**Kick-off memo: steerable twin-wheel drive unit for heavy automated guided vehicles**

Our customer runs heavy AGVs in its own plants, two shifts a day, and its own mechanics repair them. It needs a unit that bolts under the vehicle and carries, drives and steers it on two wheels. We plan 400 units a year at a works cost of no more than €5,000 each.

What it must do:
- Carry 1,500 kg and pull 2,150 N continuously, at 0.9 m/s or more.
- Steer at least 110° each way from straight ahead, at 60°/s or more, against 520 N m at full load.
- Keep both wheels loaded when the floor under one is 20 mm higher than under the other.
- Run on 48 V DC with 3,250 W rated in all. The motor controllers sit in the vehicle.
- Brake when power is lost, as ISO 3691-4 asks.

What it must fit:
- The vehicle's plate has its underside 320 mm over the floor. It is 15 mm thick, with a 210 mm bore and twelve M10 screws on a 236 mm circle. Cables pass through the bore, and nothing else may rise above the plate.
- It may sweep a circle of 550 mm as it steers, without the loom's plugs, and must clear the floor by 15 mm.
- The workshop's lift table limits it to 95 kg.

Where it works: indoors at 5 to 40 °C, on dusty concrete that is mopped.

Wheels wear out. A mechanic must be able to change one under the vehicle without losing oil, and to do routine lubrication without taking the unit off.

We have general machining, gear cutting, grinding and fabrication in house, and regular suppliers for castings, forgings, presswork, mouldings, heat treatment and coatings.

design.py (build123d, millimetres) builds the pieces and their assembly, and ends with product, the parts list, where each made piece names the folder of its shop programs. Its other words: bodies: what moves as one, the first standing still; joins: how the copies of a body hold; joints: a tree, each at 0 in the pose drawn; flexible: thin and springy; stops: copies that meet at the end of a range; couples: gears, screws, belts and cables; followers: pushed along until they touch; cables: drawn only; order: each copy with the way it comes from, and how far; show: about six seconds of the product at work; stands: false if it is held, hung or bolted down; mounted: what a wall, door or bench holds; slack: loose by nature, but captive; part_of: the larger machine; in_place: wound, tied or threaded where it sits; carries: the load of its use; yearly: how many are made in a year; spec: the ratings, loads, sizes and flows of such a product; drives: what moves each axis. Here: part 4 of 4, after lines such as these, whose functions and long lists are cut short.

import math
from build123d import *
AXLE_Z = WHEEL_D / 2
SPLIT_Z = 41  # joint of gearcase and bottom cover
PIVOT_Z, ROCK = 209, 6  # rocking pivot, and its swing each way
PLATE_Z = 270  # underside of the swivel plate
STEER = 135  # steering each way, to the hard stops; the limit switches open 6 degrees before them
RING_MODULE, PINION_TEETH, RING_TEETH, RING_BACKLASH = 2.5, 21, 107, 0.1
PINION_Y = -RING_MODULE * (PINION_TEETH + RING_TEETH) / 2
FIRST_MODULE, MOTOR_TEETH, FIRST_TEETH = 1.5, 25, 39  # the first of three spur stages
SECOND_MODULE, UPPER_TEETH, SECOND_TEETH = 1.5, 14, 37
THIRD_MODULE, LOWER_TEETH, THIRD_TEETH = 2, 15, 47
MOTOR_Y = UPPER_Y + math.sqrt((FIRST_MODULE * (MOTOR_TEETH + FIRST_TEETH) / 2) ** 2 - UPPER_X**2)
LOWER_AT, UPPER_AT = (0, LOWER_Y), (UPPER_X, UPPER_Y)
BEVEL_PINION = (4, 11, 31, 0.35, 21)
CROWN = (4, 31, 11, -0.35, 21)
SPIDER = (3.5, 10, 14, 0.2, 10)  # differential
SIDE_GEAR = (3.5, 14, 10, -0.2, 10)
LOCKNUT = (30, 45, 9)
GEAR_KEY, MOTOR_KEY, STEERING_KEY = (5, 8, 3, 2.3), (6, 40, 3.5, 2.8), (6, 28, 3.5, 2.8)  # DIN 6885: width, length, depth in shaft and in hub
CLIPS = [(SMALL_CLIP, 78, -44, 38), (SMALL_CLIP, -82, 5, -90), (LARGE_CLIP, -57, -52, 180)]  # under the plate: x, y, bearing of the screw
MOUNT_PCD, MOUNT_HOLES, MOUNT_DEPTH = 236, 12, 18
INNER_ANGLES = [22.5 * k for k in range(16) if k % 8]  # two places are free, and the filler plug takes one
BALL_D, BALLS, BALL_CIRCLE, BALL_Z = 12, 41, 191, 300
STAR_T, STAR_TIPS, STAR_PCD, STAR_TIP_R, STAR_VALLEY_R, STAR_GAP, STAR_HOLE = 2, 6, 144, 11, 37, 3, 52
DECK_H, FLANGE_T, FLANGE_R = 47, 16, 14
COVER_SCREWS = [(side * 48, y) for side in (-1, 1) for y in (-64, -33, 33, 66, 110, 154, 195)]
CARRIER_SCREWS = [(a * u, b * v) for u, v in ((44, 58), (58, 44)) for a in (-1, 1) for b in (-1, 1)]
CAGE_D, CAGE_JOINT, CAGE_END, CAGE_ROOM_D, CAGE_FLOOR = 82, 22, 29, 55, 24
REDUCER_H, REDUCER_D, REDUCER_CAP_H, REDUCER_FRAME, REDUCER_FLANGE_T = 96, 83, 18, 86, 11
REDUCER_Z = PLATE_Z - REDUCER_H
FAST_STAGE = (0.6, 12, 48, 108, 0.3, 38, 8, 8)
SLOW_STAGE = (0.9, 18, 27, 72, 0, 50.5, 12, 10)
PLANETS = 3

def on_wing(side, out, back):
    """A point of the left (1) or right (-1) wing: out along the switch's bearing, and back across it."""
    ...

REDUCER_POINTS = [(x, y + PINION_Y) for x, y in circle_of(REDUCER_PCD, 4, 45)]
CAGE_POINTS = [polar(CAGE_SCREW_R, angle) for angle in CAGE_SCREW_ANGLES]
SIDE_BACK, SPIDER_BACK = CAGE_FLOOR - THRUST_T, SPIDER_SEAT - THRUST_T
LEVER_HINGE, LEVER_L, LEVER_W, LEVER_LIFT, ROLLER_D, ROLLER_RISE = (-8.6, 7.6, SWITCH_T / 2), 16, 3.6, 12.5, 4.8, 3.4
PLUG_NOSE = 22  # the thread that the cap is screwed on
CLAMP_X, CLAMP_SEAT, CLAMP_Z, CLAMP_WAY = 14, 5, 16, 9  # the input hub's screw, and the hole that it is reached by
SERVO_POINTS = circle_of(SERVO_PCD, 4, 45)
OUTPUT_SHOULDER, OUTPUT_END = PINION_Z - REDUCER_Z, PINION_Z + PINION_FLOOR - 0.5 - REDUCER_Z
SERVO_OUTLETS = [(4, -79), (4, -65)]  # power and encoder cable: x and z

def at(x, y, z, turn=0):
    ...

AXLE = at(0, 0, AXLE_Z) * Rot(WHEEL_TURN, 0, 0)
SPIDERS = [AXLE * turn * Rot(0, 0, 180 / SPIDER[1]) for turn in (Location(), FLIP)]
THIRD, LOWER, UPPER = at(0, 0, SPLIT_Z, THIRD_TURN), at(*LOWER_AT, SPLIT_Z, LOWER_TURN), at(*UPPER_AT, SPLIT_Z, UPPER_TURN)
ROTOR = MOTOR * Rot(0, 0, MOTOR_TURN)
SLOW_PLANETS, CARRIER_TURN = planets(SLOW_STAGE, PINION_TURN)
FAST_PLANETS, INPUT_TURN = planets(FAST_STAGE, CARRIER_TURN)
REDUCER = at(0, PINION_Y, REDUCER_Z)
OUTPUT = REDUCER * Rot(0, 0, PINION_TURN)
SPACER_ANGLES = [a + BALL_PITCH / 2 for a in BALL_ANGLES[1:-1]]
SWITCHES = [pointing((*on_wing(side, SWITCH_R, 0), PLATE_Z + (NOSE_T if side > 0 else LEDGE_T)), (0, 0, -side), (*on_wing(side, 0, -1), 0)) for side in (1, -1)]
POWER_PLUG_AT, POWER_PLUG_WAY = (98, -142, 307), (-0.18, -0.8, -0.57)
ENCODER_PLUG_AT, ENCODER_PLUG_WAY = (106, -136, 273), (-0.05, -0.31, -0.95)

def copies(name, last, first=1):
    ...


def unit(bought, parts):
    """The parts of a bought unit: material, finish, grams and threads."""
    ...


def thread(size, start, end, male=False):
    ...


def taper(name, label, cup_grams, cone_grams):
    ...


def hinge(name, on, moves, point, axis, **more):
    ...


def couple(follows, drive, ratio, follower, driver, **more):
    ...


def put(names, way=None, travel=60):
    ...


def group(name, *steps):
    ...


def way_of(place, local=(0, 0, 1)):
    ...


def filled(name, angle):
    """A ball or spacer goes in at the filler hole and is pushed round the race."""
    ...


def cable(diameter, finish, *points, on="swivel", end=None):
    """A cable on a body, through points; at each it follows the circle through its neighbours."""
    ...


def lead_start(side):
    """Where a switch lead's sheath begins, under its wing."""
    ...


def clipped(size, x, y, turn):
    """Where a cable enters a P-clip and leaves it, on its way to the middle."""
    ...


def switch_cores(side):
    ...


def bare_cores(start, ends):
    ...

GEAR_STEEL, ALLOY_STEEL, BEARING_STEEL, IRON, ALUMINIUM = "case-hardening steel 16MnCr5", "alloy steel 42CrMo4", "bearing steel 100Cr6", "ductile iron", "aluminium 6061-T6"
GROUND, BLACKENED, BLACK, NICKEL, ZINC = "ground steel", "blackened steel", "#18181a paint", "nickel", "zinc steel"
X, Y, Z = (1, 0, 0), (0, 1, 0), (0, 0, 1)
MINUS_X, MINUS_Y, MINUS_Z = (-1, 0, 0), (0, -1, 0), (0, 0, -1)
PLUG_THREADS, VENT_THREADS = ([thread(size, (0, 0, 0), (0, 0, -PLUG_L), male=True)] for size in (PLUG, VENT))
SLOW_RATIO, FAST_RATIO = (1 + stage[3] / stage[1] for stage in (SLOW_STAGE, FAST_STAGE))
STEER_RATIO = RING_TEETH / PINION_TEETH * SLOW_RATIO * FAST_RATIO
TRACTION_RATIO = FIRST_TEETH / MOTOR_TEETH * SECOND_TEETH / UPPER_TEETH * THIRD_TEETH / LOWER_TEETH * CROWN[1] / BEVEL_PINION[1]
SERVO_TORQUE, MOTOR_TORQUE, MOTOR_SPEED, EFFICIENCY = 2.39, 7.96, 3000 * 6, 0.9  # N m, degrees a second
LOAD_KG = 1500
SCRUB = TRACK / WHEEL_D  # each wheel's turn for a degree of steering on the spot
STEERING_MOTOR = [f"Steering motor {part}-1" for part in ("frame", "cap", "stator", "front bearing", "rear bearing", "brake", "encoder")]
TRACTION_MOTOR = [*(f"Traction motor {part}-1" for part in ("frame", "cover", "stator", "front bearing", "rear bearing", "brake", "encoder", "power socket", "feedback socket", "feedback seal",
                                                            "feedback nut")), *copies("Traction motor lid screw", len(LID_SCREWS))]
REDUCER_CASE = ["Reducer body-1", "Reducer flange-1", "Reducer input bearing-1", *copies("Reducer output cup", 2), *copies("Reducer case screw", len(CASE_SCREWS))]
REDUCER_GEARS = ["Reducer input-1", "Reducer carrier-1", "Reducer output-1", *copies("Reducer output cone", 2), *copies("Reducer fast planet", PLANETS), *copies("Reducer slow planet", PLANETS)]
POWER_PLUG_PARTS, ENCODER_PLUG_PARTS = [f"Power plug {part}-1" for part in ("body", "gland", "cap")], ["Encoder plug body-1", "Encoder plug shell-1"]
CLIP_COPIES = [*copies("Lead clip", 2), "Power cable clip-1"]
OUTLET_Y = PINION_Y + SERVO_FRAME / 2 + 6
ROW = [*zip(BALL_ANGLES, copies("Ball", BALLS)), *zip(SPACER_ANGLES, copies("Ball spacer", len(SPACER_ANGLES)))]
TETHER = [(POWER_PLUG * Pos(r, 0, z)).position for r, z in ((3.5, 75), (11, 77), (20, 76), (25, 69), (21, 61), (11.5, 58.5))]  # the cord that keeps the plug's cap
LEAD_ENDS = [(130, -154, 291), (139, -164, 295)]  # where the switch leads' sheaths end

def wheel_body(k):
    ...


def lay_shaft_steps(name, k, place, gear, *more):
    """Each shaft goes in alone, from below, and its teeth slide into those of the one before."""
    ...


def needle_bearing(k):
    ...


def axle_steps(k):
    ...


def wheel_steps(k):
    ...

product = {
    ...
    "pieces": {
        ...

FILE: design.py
        **unit("planetary reducer 80 mm, two stages, 50:1, 120 N m, 240 N m peak, taper roller output bearings for 5.5 kN radial", {
            "Reducer body": (ALLOY_STEEL, "stainless steel", 1500, [thread(6, (x, y, 0), (x, y, REDUCER_FLANGE_T)) for x, y in SERVO_POINTS]),
            "Reducer flange": (ALUMINIUM, "aluminium", 270, [thread(6, (x, y - PINION_Y, REDUCER_H), (x, y - PINION_Y, REDUCER_H - 13)) for x, y in REDUCER_POINTS]),
            "Reducer input bearing": (BEARING_STEEL, GROUND, 115), "Reducer output cup": (BEARING_STEEL, GROUND, 36), "Reducer output cone": (BEARING_STEEL, GROUND, 74),
            "Reducer case screw": ("alloy steel", BLACKENED, 1.1),
            "Reducer input": (GEAR_STEEL, "steel", 150, [thread(5, (CLAMP_X, -0.75, CLAMP_Z), (CLAMP_X, -13, CLAMP_Z))]),
            "Reducer fast planet": (GEAR_STEEL, "steel", 45), "Reducer slow planet": (GEAR_STEEL, "steel", 40), "Reducer carrier": (GEAR_STEEL, "steel", 85),
            "Reducer output": (ALLOY_STEEL, "steel", 300, [thread(6, (0, 0, OUTPUT_END), (0, 0, OUTPUT_END - 15))])}),
        **unit("subminiature microswitch with lever, roller, 20 x 10, 5 A, solder", {
            "Limit switch case": ("pbt", "black plastic", 1.3), "Limit switch lever": ("stainless steel 301", "stainless steel", 0.25), "Limit switch terminals": ("brass", "silver-plated", 0.28)}),
        **unit("circular cable plug SP21, 4 pins, 30 A, with cap", {
            "Power plug body": ("PA6", "black plastic", 28, [thread(PLUG_NOSE, (0, 0, 72), (0, 0, 63), male=True)]), "Power plug gland": ("PA6", "#3f7fe0 plastic", 7),
            "Power plug cap": ("PA6", "#3f7fe0 plastic", 5, [thread(PLUG_NOSE, (0, 0, 65), (0, 0, 72))])}),
        **unit("encoder cable plug IEEE 1394, 6 pins", {"Encoder plug body": ("PBT-GF30", "#9a9c9c plastic", 9), "Encoder plug shell": ("brass C260", NICKEL, 1.2)}),
        **taper("Upper bevel", "32006, 30 x 55 x 17", 56, 114),
        **taper("Lower bevel", "32907, 35 x 55 x 14", 40, 80),
        **taper("Inner axle", "32006, 30 x 55 x 17", 56, 114),
        **taper("Outer axle", "32008, 40 x 68 x 19", 89, 181),
        **unit("open ball bearing 6911, 55 x 80 x 13", {"Cage bearing outer ring": (BEARING_STEEL, GROUND, 85), "Cage bearing inner ring": (BEARING_STEEL, GROUND, 100)}),
        **unit("drawn cup needle bearing HK1512, 15 x 21 x 12", {
            "Needle bearing cup": ("case-hardened sheet steel", "bright steel", 6.05), "Needle bearing rollers": ("bearing steel 100Cr6 needles in a steel cage", "bright steel", 4.95)}),
        **unit("cylindrical roller bearing NJ202, 15 x 35 x 11", {"Foot bearing outer ring": (BEARING_STEEL, GROUND, 22), "Foot bearing inner ring": (BEARING_STEEL, GROUND, 26)}),
        **unit("hardened thrust washer AS1528, 15 x 28 x 1", {"Lay shaft washer": ("hardened spring steel", GROUND, 3.4)}),
        **unit("bore circlip DIN 472 55 x 2, groove 58 x 2.15", {"Bevel circlip": ("spring steel", "blackened spring steel", 10)}),
        **unit("rotary shaft seal 50 x 72 x 8, type AS, nbr", {"Shaft seal": ("rubber NBR", "black rubber", 37)}),
        **unit("slewing ring lip seal strip, nbr, 4 x 7, 620 long", {"Upper ring seal": ("rubber NBR", "black rubber", 12)}),
        **unit("slewing ring lip seal strip, nbr, 2.5 x 5, 600 long", {"Lower ring seal": ("rubber NBR", "black rubber", 5)}),
        "Cable tie": {"bought": "cable tie 2.5 x 100, PA66, black", "material": "PA6", "finish": "black plastic", "grams": 0.3, "flexible": True},
        "Grommet": {"bought": "rubber grommet for a 52 mm hole, 52 x 42, 2 mm panel", "material": "rubber", "finish": "black rubber", "grams": 16},
        **unit("rubber grommet for a 6 mm hole, 6 x 4, 1.5 mm panel", {"Lead grommet": ("rubber", "black rubber", 0.23)}),
        **unit("nylon P-clip 5 mm, 10 wide, M4, black", {"Lead clip": ("PA6", "black plastic", 0.6)}),
        **unit("nylon P-clip 10 mm, 10 wide, M4, black", {"Power cable clip": ("PA6", "black plastic", 0.85)}),
        **unit("nylon P-clip 22 mm, 12 wide, M5, black", {"Harness clip": ("PA6", "black plastic", 2.05)}),
        **unit("slotted spring pin ISO 8752 4 x 30, heavy duty", {"Filler pin": ("spring steel", "oiled spring steel", 1.77)}),
        **unit("hardened dowel pin 6 m6 x 16, steel, ISO 8734", {"Cam dowel": ("hardened steel, 60 HRC", GROUND, 3.55)}),
        **unit("flanged composite bush 25 x 28 x 11.5, flange 35", {"Pivot bush": ("mild steel strip with sintered bronze and PTFE lining", "tin-plated steel", 14.7)}),
        **unit("shaft nut KMK 6 with locking insert, M30x1.5, 45 x 9", {"Locknut": ("steel C45", ZINC, 52, [thread(30, (0, 0, 0), (0, 0, LOCKNUT[2]))])}),
        **unit("screw plug DIN908 M12x1.5, steel, hexagon socket 6", {"Oil plug": ("mild steel S235", ZINC, 13.4, PLUG_THREADS)}),
        **unit("screw plug DIN910 M12x1.5, steel, hexagon head 13", {"Drain plug": ("mild steel S235", BLACKENED, 22, PLUG_THREADS)}),
        **unit("breather plug M24x1.5, hexagon head 17", {"Vent plug": ("brass C360", "brass", 76, VENT_THREADS)}),
        **unit("flat sealing ring DIN 7603 12 x 15.5 x 1.5, copper, for M12", {"Plug ring": ("copper", "copper", 1)}),
        **unit("flat sealing ring DIN 7603 24 x 29 x 2, copper, for M24", {"Vent ring": ("copper", "copper", 3.7)}),
        **unit("grease nipple M6, DIN 71412 C, 90 degrees", {"Grease nipple": ("zinc steel", ZINC, 8.3, [thread(6, (0, 0, -5.5), (0, 0, 0), male=True)])}),
        **unit("thrust washer 30 x 42 x 1, bronze", {"Side washer": ("phosphor bronze", "bronze", 6)}),
        **unit("thrust washer 14 x 26 x 1, bronze", {"Spider washer": ("phosphor bronze", "bronze", 3)}),
        **unit("shim ring 30 x 37 x 0.5, steel", {"Bearing shim": ("steel strip, cold rolled", "steel", 1.45)}),
        **unit("housing shim 72 x 80 x 0.5, steel", {"Cage shim": ("steel strip, cold rolled", "steel", 3.6)}),
        **unit("spacer sleeve 5.3 x 10 x 3, steel", {"Star spacer": ("mild steel S235", ZINC, 1.3)}),
        **unit("spring lock washer M8, DIN 127 B, 8.1 x 14.8 x 2", {"Spring washer": ("zinc steel", ZINC, 1.6)}),
        **{name: {"bought": f"parallel key DIN6885 A {w} x {w} x {length}, steel C45", "material": "steel C45", "finish": "bright steel", "grams": grams}
           for name, (w, length, _, _), grams in (("Gear key", GEAR_KEY, 1.35), ("Traction key", MOTOR_KEY, 10.9), ("Steering key", STEERING_KEY, 7.55))},
        # Cap screws are of class 12.9. Cage, end, set, cam and lug screws go in with threadlocker.
        **{name: {"bought": size, "finish": BLACKENED} for name, size in {
            "Cam screw": "ISO4762 M5x35", "Clamp screw": "ISO4762 M5x16", "Ring screw": "ISO4762 M8x35", "Switch screw": "ISO4762 M2x10", "Clip screw": "ISO4762 M4x10",
            "Harness clip screw": "ISO4762 M5x10", "Reducer screw": "ISO4762 M6x20", "Steering motor screw": "ISO4762 M6x20", "Lug screw": "ISO4762 M8x20", "Cover screw": "ISO4762 M6x20",
            "Traction motor screw": "ISO4762 M8x25", "Cage screw": "ISO4762 M6x50", "Carrier screw": "ISO4762 M8x20", "Set screw": "ISO4026 M8x20",
            "Pinion set screw": "ISO4026 M5x6"}.items()},
        **{name: {"bought": size} for name, size in {
            "Star screw": "ISO4762 M5x10", "End screw": "ISO10642 M6x16", "Wheel bolt": "ISO4017 M8x20", "Wheel washer": "ISO7089 M8", "Carrier O-ring": "ORING 122x2.5",
            "Motor O-ring": "ORING 110x2.5", "Grease O-ring": "ORING 6x1.5", "Lug dowel": "ISO2338 6x20", "Cover dowel": "ISO2338 6x24", "Cage dowel": "ISO2338 5x40"}.items()},
        "Ball": {"bought": "BALL 12"},  # their size grade is picked to set the ring's play
    },
    "bodies": {
        "ring": ["Outer ring-1", "Limit cam-1", "Cam dowel-1", *copies("Cam screw", 2), "Upper ring seal-1", *copies("Ball", BALLS), *copies("Ball spacer", len(SPACER_ANGLES))],
        "swivel": ["Swivel plate-1", "Inner ring-1", "Lower ring seal-1", "Filler plug-1", "Filler pin-1", "Grease nipple-1", "Grease O-ring-1", *copies("Ring screw", len(INNER_ANGLES)),
                   *copies("Star spacer", STAR_TIPS), "Star cover-1", *copies("Star screw", STAR_TIPS), "Grommet-1", *copies("Limit switch case", 2), *copies("Limit switch terminals", 2),
                   *copies("Lead grommet", 2), *CLIP_COPIES, *copies("Clip screw", len(CLIPS)), "Harness clip-1", "Harness clip screw-1", *copies("Cable tie", 2),
                   *copies("Switch screw", 4), *REDUCER_CASE, *copies("Reducer screw", 4), *STEERING_MOTOR, *copies("Steering motor screw", 4),
                   "Front lug-1", "Rear lug-1", *copies("Pivot bush", 4), *copies("Lug screw", 4), *copies("Lug dowel", 4)],
        "power plug": POWER_PLUG_PARTS,
        "encoder plug": ENCODER_PLUG_PARTS,
        "left lever": ["Limit switch lever-1"],
        "right lever": ["Limit switch lever-2"],
        "pinion": ["Reducer output-1", *copies("Reducer output cone", 2), "Steering key-1", "Steering pinion-1", "End washer-1", "End screw-1"],
        "planet carrier": ["Reducer carrier-1"],
        **{f"{speed} planet {k}": [f"Reducer {speed} planet-{k}"] for speed in ("slow", "fast") for k in range(1, PLANETS + 1)},
        "steering rotor": ["Steering motor rotor-1", "Reducer input-1", "Clamp screw-1"],
        "gearcase": ["Gearcase-1", "Bottom cover-1", *copies("Cover screw", len(COVER_SCREWS)), *copies("Cover dowel", 2), *copies("Plug ring", 2), "Oil plug-1", "Drain plug-1", "Vent ring-1",
                     "Vent plug-1", "Front pin-1", "Rear pin-1", *copies("Set screw", 2), *TRACTION_MOTOR, *copies("Traction motor screw", 4), "Upper bevel cup-1", "Lower bevel cup-1",
                     "Bevel circlip-1", *copies("Needle bearing cup", 3), "Foot bearing outer ring-1", "Motor O-ring-1", *copies("Cage shim", 2), *copies("Carrier screw", 2 * len(CARRIER_SCREWS)),
                     *(copy for name in ("Cage bearing outer ring", "Bearing carrier", "Carrier O-ring", "Inner axle cup", "Outer axle cup", "Shaft seal") for copy in copies(name, 2))],
        "traction rotor": ["Traction motor rotor-1", "Traction key-1", "Motor pinion-1", "Pinion set screw-1"],
        "rear lay shaft": ["Rear lay shaft-1", "First gear-1", "Gear key-2", *copies("Needle bearing rollers", 3, 2), *copies("Lay shaft washer", 2)],
        "front lay shaft": ["Front lay shaft-1", "Second gear-1", "Gear key-1", "Needle bearing rollers-1", "Foot bearing inner ring-1"],
        "bevel shaft": ["Bevel shaft-1", "Third gear-1", "Upper bevel cone-1", "Lower bevel cone-1", *copies("Bearing shim", 2), "End washer-2", "End screw-2"],
        "cage": ["Cage-1", "Crown gear-1", "Cross pin-1", *copies("Cage screw", len(CAGE_POINTS)), *copies("Cage dowel", 2), *copies("Spider washer", 2), *copies("Side washer", 2),
                 *copies("Cage bearing inner ring", 2)],
        "upper spider": ["Spider gear-1"],
        "lower spider": ["Spider gear-2"],
        "left wheel": wheel_body(1),
        "right wheel": wheel_body(2),
    },
    "joins": [
        ["Upper ring seal-1", "Outer ring-1", "glue"], ["Lower ring seal-1", "Inner ring-1", "glue"], ["Filler pin-1", "Inner ring-1", "press"], ["Grommet-1", "Star cover-1", "snap"],
        ["Steering motor rotor-1", "Reducer input-1", "clamp"], ["First gear-1", "Rear lay shaft-1", "press"], ["Second gear-1", "Front lay shaft-1", "press"],
        ["Motor pinion-1", "Traction motor rotor-1", "press"], ["Steering pinion-1", "Reducer output-1", "press"], ["Third gear-1", "Bevel shaft-1", "press"],
        ["Upper bevel cone-1", "Bevel shaft-1", "press"], ["Lower bevel cone-1", "Third gear-1", "press"], ["Bevel circlip-1", "Gearcase-1", "snap"],
        ["Lead grommet-1", "Swivel plate-1", "snap"], ["Lead grommet-2", "Swivel plate-1", "snap"],
        *([f"{name}-{k}", lug, "press"] for name in ("Pivot bush", "Lug dowel") for k, lug in enumerate(["Front lug-1"] * 2 + ["Rear lug-1"] * 2, 1)),
        *([f"{name}-{k}", other.format(k), "press"] for k in (1, 2) for name, other in (
            ("Cover dowel", "Gearcase-1"), ("Cage dowel", "Cage-1"), ("Inner axle cup", "Bearing carrier-{}"), ("Outer axle cup", "Bearing carrier-{}"),
            ("Shaft seal", "Bearing carrier-{}"), ("Inner axle cone", "Half shaft-{}"), ("Outer axle cone", "Half shaft-{}"))),
        *([f"Needle bearing cup-{k}", seat_in, "press"] for k, seat_in in enumerate(("Gearcase-1", "Gearcase-1", "Bottom cover-1"), 1)),
        ["Foot bearing inner ring-1", "Front lay shaft-1", "press"],
        ["Cage bearing inner ring-1", "Cage-1", "press"], ["Cage bearing inner ring-2", "Crown gear-1", "press"],
        ["Tread-1", "Wheel core-1", "overmould"], ["Tread-2", "Wheel core-2", "overmould"],
    ],
    "joints": [
        hinge("steering", "ring", "swivel", (0, 0, BALL_Z), Z, range=[-STEER, STEER]),
        hinge("pinion", "swivel", "pinion", (0, PINION_Y, PLATE_Z), Z),
        hinge("planet carrier", "swivel", "planet carrier", (0, PINION_Y, REDUCER_Z + SLOW_STAGE[5]), Z),
        hinge("steering rotor", "swivel", "steering rotor", (0, PINION_Y, REDUCER_Z), Z),
        *(hinge(f"{speed} planet {k}", on, f"{speed} planet {k}", (REDUCER * place).position, Z)
          for speed, on, places in (("slow", "pinion", SLOW_PLANETS), ("fast", "planet carrier", FAST_PLANETS)) for k, place in enumerate(places, 1)),
        *(hinge(f"{side} switch", "swivel", f"{side} lever", (place * Location(LEVER_HINGE)).position, way_of(place, MINUS_Z), range=[0, 12.5]) for side, place in zip(("left", "right"), SWITCHES)),
        *({"name": name, "type": "ball", "on": "swivel", "moves": name, "at": list(point), "axis": list(way), "slack": True}
          for name, point, way in (("power plug", POWER_PLUG_AT, POWER_PLUG_WAY), ("encoder plug", ENCODER_PLUG_AT, ENCODER_PLUG_WAY))),
        hinge("rock", "swivel", "gearcase", (0, 0, PIVOT_Z), Y, range=[-ROCK, ROCK], holds_by="load"),  # the floor sets it, through both wheels
        hinge("traction", "gearcase", "cage", (0, 0, AXLE_Z), X),
        hinge("bevel shaft", "gearcase", "bevel shaft", (0, 0, SPLIT_Z), Z),
        hinge("front lay shaft", "gearcase", "front lay shaft", (*LOWER_AT, SPLIT_Z), Z),
        hinge("rear lay shaft", "gearcase", "rear lay shaft", (*UPPER_AT, SPLIT_Z), Z),
        hinge("traction rotor", "gearcase", "traction rotor", (0, MOTOR_Y, SPLIT_Z + DECK_H), Z),
        hinge("differential", "cage", "left wheel", (CAGE_FLOOR, 0, AXLE_Z), X),
        *(hinge(name, "cage", name, (place * at(0, 0, SPIDER_BACK)).position, way_of(place)) for name, place in zip(("upper spider", "lower spider"), SPIDERS)),
        hinge("right wheel", "cage", "right wheel", (-CAGE_FLOOR, 0, AXLE_Z), X),
    ],
    "stops": [
        *({"joint": "steering", "at": side * STEER, "between": ["Limit cam-1", "Swivel plate-1"]} for side in (-1, 1)),
        *({"joint": "rock", "at": side * ROCK, "between": ["Gearcase-1", "Rear lug-1"]} for side in (-1, 1)),
    ],
    "couples": [
        couple("pinion", "steering", RING_TEETH / PINION_TEETH, "Steering pinion-1", "Outer ring-1"),
        couple("planet carrier", "pinion", SLOW_RATIO, "Reducer carrier-1", "Reducer output-1", unit=True),
        couple("steering rotor", "planet carrier", FAST_RATIO, "Reducer input-1", "Reducer carrier-1", unit=True),
        *(couple(f"{speed} planet {k}", drive, -stage[3] / stage[2], f"Reducer {speed} planet-{k}", carrier_copy, unit=True)
          for speed, drive, stage, carrier_copy in (("slow", "pinion", SLOW_STAGE, "Reducer output-1"), ("fast", "planet carrier", FAST_STAGE, "Reducer carrier-1")) for k in range(1, PLANETS + 1)),
        couple("bevel shaft", "traction", -CROWN[1] / BEVEL_PINION[1], "Bevel shaft-1", "Crown gear-1"),
        couple("front lay shaft", "bevel shaft", -THIRD_TEETH / LOWER_TEETH, "Front lay shaft-1", "Third gear-1"),
        couple("rear lay shaft", "front lay shaft", -SECOND_TEETH / UPPER_TEETH, "Rear lay shaft-1", "Second gear-1"),
        couple("traction rotor", "rear lay shaft", -FIRST_TEETH / MOTOR_TEETH, "Motor pinion-1", "First gear-1"),
        couple("upper spider", "differential", -SIDE_GEAR[1] / SPIDER[1], "Spider gear-1", "Side gear-1"),
        couple("lower spider", "differential", -SIDE_GEAR[1] / SPIDER[1], "Spider gear-2", "Side gear-1"),
        couple("right wheel", "upper spider", SPIDER[1] / SIDE_GEAR[1], "Side gear-2", "Spider gear-1"),
    ],
    "followers": [{"joint": f"{side} switch", "between": [f"Limit switch lever-{k}", "Limit cam-1"], "toward": -1} for k, side in ((1, "left"), (2, "right"))],
    "drives": [
        {"joint": joint, "by": [f"{motor} motor stator-1", f"{motor} motor rotor-1"], "rated": int(torque * ratio * EFFICIENCY), "peak": int(boost * torque * ratio * EFFICIENCY),
         "speed": int(MOTOR_SPEED / ratio), "brake": True}
        # the steering drive is set to 1.26 times its rated torque, to spare the reducer's output bearings
        for joint, motor, torque, boost, ratio in (("steering", "Steering", SERVO_TORQUE, 1.26, STEER_RATIO), ("traction", "Traction", MOTOR_TORQUE, 2, TRACTION_RATIO))],
    # Both servo drives, their fuses (80 A and 25 A) and the stop circuit stand in the vehicle, which supplies:
    #   48 V, 61 A (122 A peak): traction drive -> the vehicle's harness, three 9 mm single cores of 16 mm2 -> the motor's straight socket, 75 A
    #   24 V, 0.8 A brake and 5 V, 0.2 A encoder: traction drive -> the harness's 8 mm cable -> the motor's elbow socket
    #   48 V, 20 A (25 A peak): steering drive -> round plug, 30 A -> 10 mm cable, 4 x 2.5 mm2 and 2 x 0.25 mm2 -> steering motor
    #   24 V, 0.5 A: steering drive's brake output -> bare cores -> the two thin cores of that cable -> steering motor's brake
    #   5 V, 0.2 A: steering drive's feedback input -> six-pin plug -> 7 mm cable -> steering encoder
    #   24 V, 10 mA: steering drive's two limit inputs -> bare cores -> 5.5 mm leads -> limit switches
    # Each drive gives its peak for 3 s at most, and holds the mean current to the rated one, which is what heats the plugs.
    # The unit is sold with both traction sockets bare. The harness comes down through the grommet and the plate, where it twists with the steering,
    # passes over the gearcase in front of the saddle, is held in the harness clip, and runs along the motor's right side with 30 mm of slack for the rocking.
    # The vehicle's stop button takes the torque off both drives and cuts the brakes' 24 V, so that they close.
    "cables": [
        cable(10, "black rubber", (SERVO_OUTLETS[0][0], OUTLET_Y, REDUCER_Z + SERVO_OUTLETS[0][1]), (-14, -103, 102), (-37, -94, 122), (-52, -91, 152), (-57, -91, 198), (-57, -91, 215), (-56.5, -91, 229),
              (-55.5, -84.5, 248), (-56, -74.5, 258), *clipped(*CLIPS[2]), (-53, -32, 262), (-42.5, -19.5, 260.5), (-33.5, -14, 261), (-19, -8.5, 267), (-9, -4.5, 279), (-4.2, -2, 297),
              (-2.5, -3.5, 314.5), (3, -8.5, 330), (17, -21, 343.5), (37, -40, 351), (59, -67, 352), (80, -95, 346), (92, -113, 335), (98, -128, 320), POWER_PLUG_AT, end="power plug"),
        cable(7, "black rubber", (SERVO_OUTLETS[1][0], OUTLET_Y, REDUCER_Z + SERVO_OUTLETS[1][1]), (-13, -105, 116), (-31, -98, 132), (-43, -95, 158), (-46, -93, 200), (-46, -92, 228), (-46, -87, 246),
              (-45, -76, 258), (-41, -61, 263), (-31, -44, 263), (-18, -29, 263), (-6, -17, 268), (1, -9, 280), (4, -4.5, 297), (5.5, -7.5, 314), (10, -17, 329), (18, -32, 340), (32, -50, 345), (53, -74, 346),
              (78, -95, 337), (92, -108, 322), (103, -122, 298), ENCODER_PLUG_AT, end="encoder plug"),
        cable(5.5, "black rubber", lead_start(-1), (-120, -63, 261), (-121, -30, 262), (-114, -9, 264), (-101, 2, 266), *clipped(*CLIPS[1]), (-55, 6, 265), (-30, 7, 264), (-14, 7, 269), (-5, 7, 281),
              (-2, 6.3, 297), (0, 6, 318), (14, -2, 338), (44, -33, 347), (66, -61, 347), (86, -91, 339), (106, -115, 319), (120, -136, 304), LEAD_ENDS[0]),
        cable(5.5, "black rubber", lead_start(1), (100, -74, 263), *clipped(*CLIPS[0]), (57, -21, 265), (35, -6, 264), (19, 0, 269), (10, 1, 281), (6.5, 1.7, 297), (12, 2, 320), (27, -3, 340),
              (46, -24, 351), (65, -54, 354), (86.5, -90, 346), (110, -121, 326), (128, -147, 309), LEAD_ENDS[1]),
        *switch_cores(1), *switch_cores(-1), cable(1.2, "black plastic", *TETHER, on="power plug"),
        *bare_cores(LEAD_ENDS[1], [(135, -182, 271), (149, -185, 276), (144, -180, 266)]),
        *bare_cores(LEAD_ENDS[0], [(136, -176, 272), (135, -173, 265), (139, -170, 266)]),
        *bare_cores((93, -128, 320), [(72, -142, 312), (70, -137, 317)]),  # the steering brake's, out of the power cable's side
    ],
    "order": [
        put("Gearcase-1"),
        put(needle_bearing(1), MINUS_Z), put(needle_bearing(2), MINUS_Z),
        *lay_shaft_steps("rear", 2, UPPER, "First gear-1", put("Lay shaft washer-1", Z)), *lay_shaft_steps("front", 1, LOWER, "Second gear-1"),
        group("bevel shaft", put("Bevel shaft-1"), put("Bearing shim-1", MINUS_Z), put(["Upper bevel cup-1", "Upper bevel cone-1"], MINUS_Z)),
        put("@bevel shaft", MINUS_Z, 70), put("Bevel circlip-1", MINUS_Z), put("Bearing shim-2", MINUS_Z),
        group("third gear", put("Third gear-1"), put(["Lower bevel cup-1", "Lower bevel cone-1"], Z)), put("@third gear", MINUS_Z), put("End washer-2", MINUS_Z), put("End screw-2", MINUS_Z),
        put(["Foot bearing outer ring-1", "Foot bearing inner ring-1"], MINUS_Z), put("Lay shaft washer-2", MINUS_Z), put(copies("Cover dowel", 2), MINUS_Z),  # the dowels lead the cover on to both bearings
        group("cover", put("Bottom cover-1"), put(needle_bearing(3), Z), put("Plug ring-2", MINUS_Z), put("Drain plug-1", MINUS_Z)),
        put("@cover", MINUS_Z), put(copies("Cover screw", len(COVER_SCREWS)), MINUS_Z),  # a film of flange sealant closes this joint, and is no piece
        group("differential", put("Cage-1"), put("Side washer-1", MINUS_X), put("Side gear-1", MINUS_X), put(copies("Spider washer", 2), MINUS_X), put(copies("Spider gear", 2), MINUS_X),
              put("Cross pin-1", way_of(AXLE), 90), put(copies("Cage dowel", 2), MINUS_X), put("Side gear-2", MINUS_X), put("Side washer-2", MINUS_X), put("Crown gear-1", MINUS_X),
              put(copies("Cage screw", len(CAGE_POINTS)), X, 80), put(["Cage bearing outer ring-1", "Cage bearing inner ring-1"], X), put(["Cage bearing outer ring-2", "Cage bearing inner ring-2"], MINUS_X)),
        put("@differential", MINUS_X, 110),
        *axle_steps(1), *axle_steps(2),
        put("Plug ring-1", MINUS_Y), put("Oil plug-1", MINUS_Y), put("Vent ring-1", Z, 80), put("Vent plug-1", Z, 80),
        group("rear lug", put("Rear lug-1"), put("Pivot bush-3", MINUS_Y), put("Pivot bush-4", Y), put(copies("Lug dowel", 4, 3), Z)), put("@rear lug", Z, 80), put("Rear pin-1", Y),
        group("front lug", put("Front lug-1"), put("Pivot bush-1", MINUS_Y), put("Pivot bush-2", Y), put(copies("Lug dowel", 2), Z)), put("@front lug", MINUS_Y), put("Front pin-1", MINUS_Y, 70),
        put(copies("Set screw", 2), Z),
        group("traction motor", put([*TRACTION_MOTOR, "Traction motor rotor-1"]), put("Traction key-1", way_of(ROTOR, X), 20), put("Motor pinion-1", MINUS_Z, 70),
              put("Pinion set screw-1", way_of(ROTOR, Y), 20), put("Motor O-ring-1", MINUS_Z, 70)),
        put("@traction motor", Z, 220), put(copies("Traction motor screw", 4), Z, 200),
        group("plate", put("Swivel plate-1"), put(copies("Lead grommet", 2), MINUS_Z), put("Grease nipple-1", MINUS_Z), put("Harness clip-1", MINUS_Z), put("Harness clip screw-1", MINUS_Z)),
        put("@plate", Z), put(copies("Lug screw", 4), Z),
        group("steering drive", put(REDUCER_CASE + REDUCER_GEARS), put([*STEERING_MOTOR, "Steering motor rotor-1"], MINUS_Z), put(copies("Steering motor screw", 4), MINUS_Z, 175),
              put("Clamp screw-1", Y), put("Steering key-1", way_of(OUTPUT, X), 20), put("Steering pinion-1", Z), put("End washer-1", Z), put("End screw-1", Z)),
        put("@steering drive", MINUS_Z), put(copies("Reducer screw", 4), Z),
        *(put([f"Limit switch {part}-{k}" for part in ("case", "lever", "terminals")], Z) for k in (1, 2)), put(copies("Switch screw", 4), Z),
        put(CLIP_COPIES[0], X), put(CLIP_COPIES[1:], MINUS_X), put(copies("Clip screw", len(CLIPS)), MINUS_Z, 25),  # the cables are threaded bare, and get their plugs last
        group("cam", put("Limit cam-1"), put("Cam dowel-1", Z)),
        group("slewing ring", put("Inner ring-1"), put("Outer ring-1", Z),
              *(filled(name, angle) for angle, name in sorted(ROW, reverse=True)[:-1]), put("Ball-1", MINUS_X, 45),
              put("Filler plug-1", MINUS_X, 40), put("Filler pin-1", Z), put("Upper ring seal-1", Z), put("Lower ring seal-1", MINUS_Z),
              put("@cam", MINUS_Z), put(copies("Cam screw", 2), Z)),
        put("Grease O-ring-1", Z), put("@slewing ring", Z), put(copies("Ring screw", len(INNER_ANGLES)), Z),
        {"put": ["Cable tie-2"], "in_place": "tied"}, put(copies("Star spacer", STAR_TIPS), Z), group("star cover", put("Star cover-1"), put("Grommet-1", Z)), put("@star cover", Z), put(copies("Star screw", STAR_TIPS), Z),
        put(POWER_PLUG_PARTS, POWER_PLUG_WAY), put(ENCODER_PLUG_PARTS, (*on_wing(1, 1, 0), 0)), {"put": ["Cable tie-1"], "in_place": "tied"},
        *wheel_steps(1), *wheel_steps(2),
    ],
    "show": [
        {"move": {"traction": 360}, "seconds": 1.5},
        {"move": {"steering": 90, "differential": -90 * SCRUB}, "seconds": 1.5},
        {"move": {"traction": 720, "rock": 3}, "seconds": 1.2},
        {"move": {"steering": -60, "differential": 60 * SCRUB, "rock": -3}, "seconds": 2.2},
        {"move": {"steering": 0, "differential": 0, "traction": 1080, "rock": 0}, "seconds": 1.5},
    ],
    "carries": [{"on": copies("Tread", 2), "newtons": round(LOAD_KG * 9.81), "way": [0, 0, 1]}],
    "spec": {
        "grams": 76700,
        "volts": 48,
        "watts": 3250,
        "mates": [["Outer ring-1", f"PCD {MOUNT_PCD}"]],
        "loads": [{"joint": "traction", "newton_metres": 258}, {"joint": "steering", "newton_metres": 520}],
    },
}
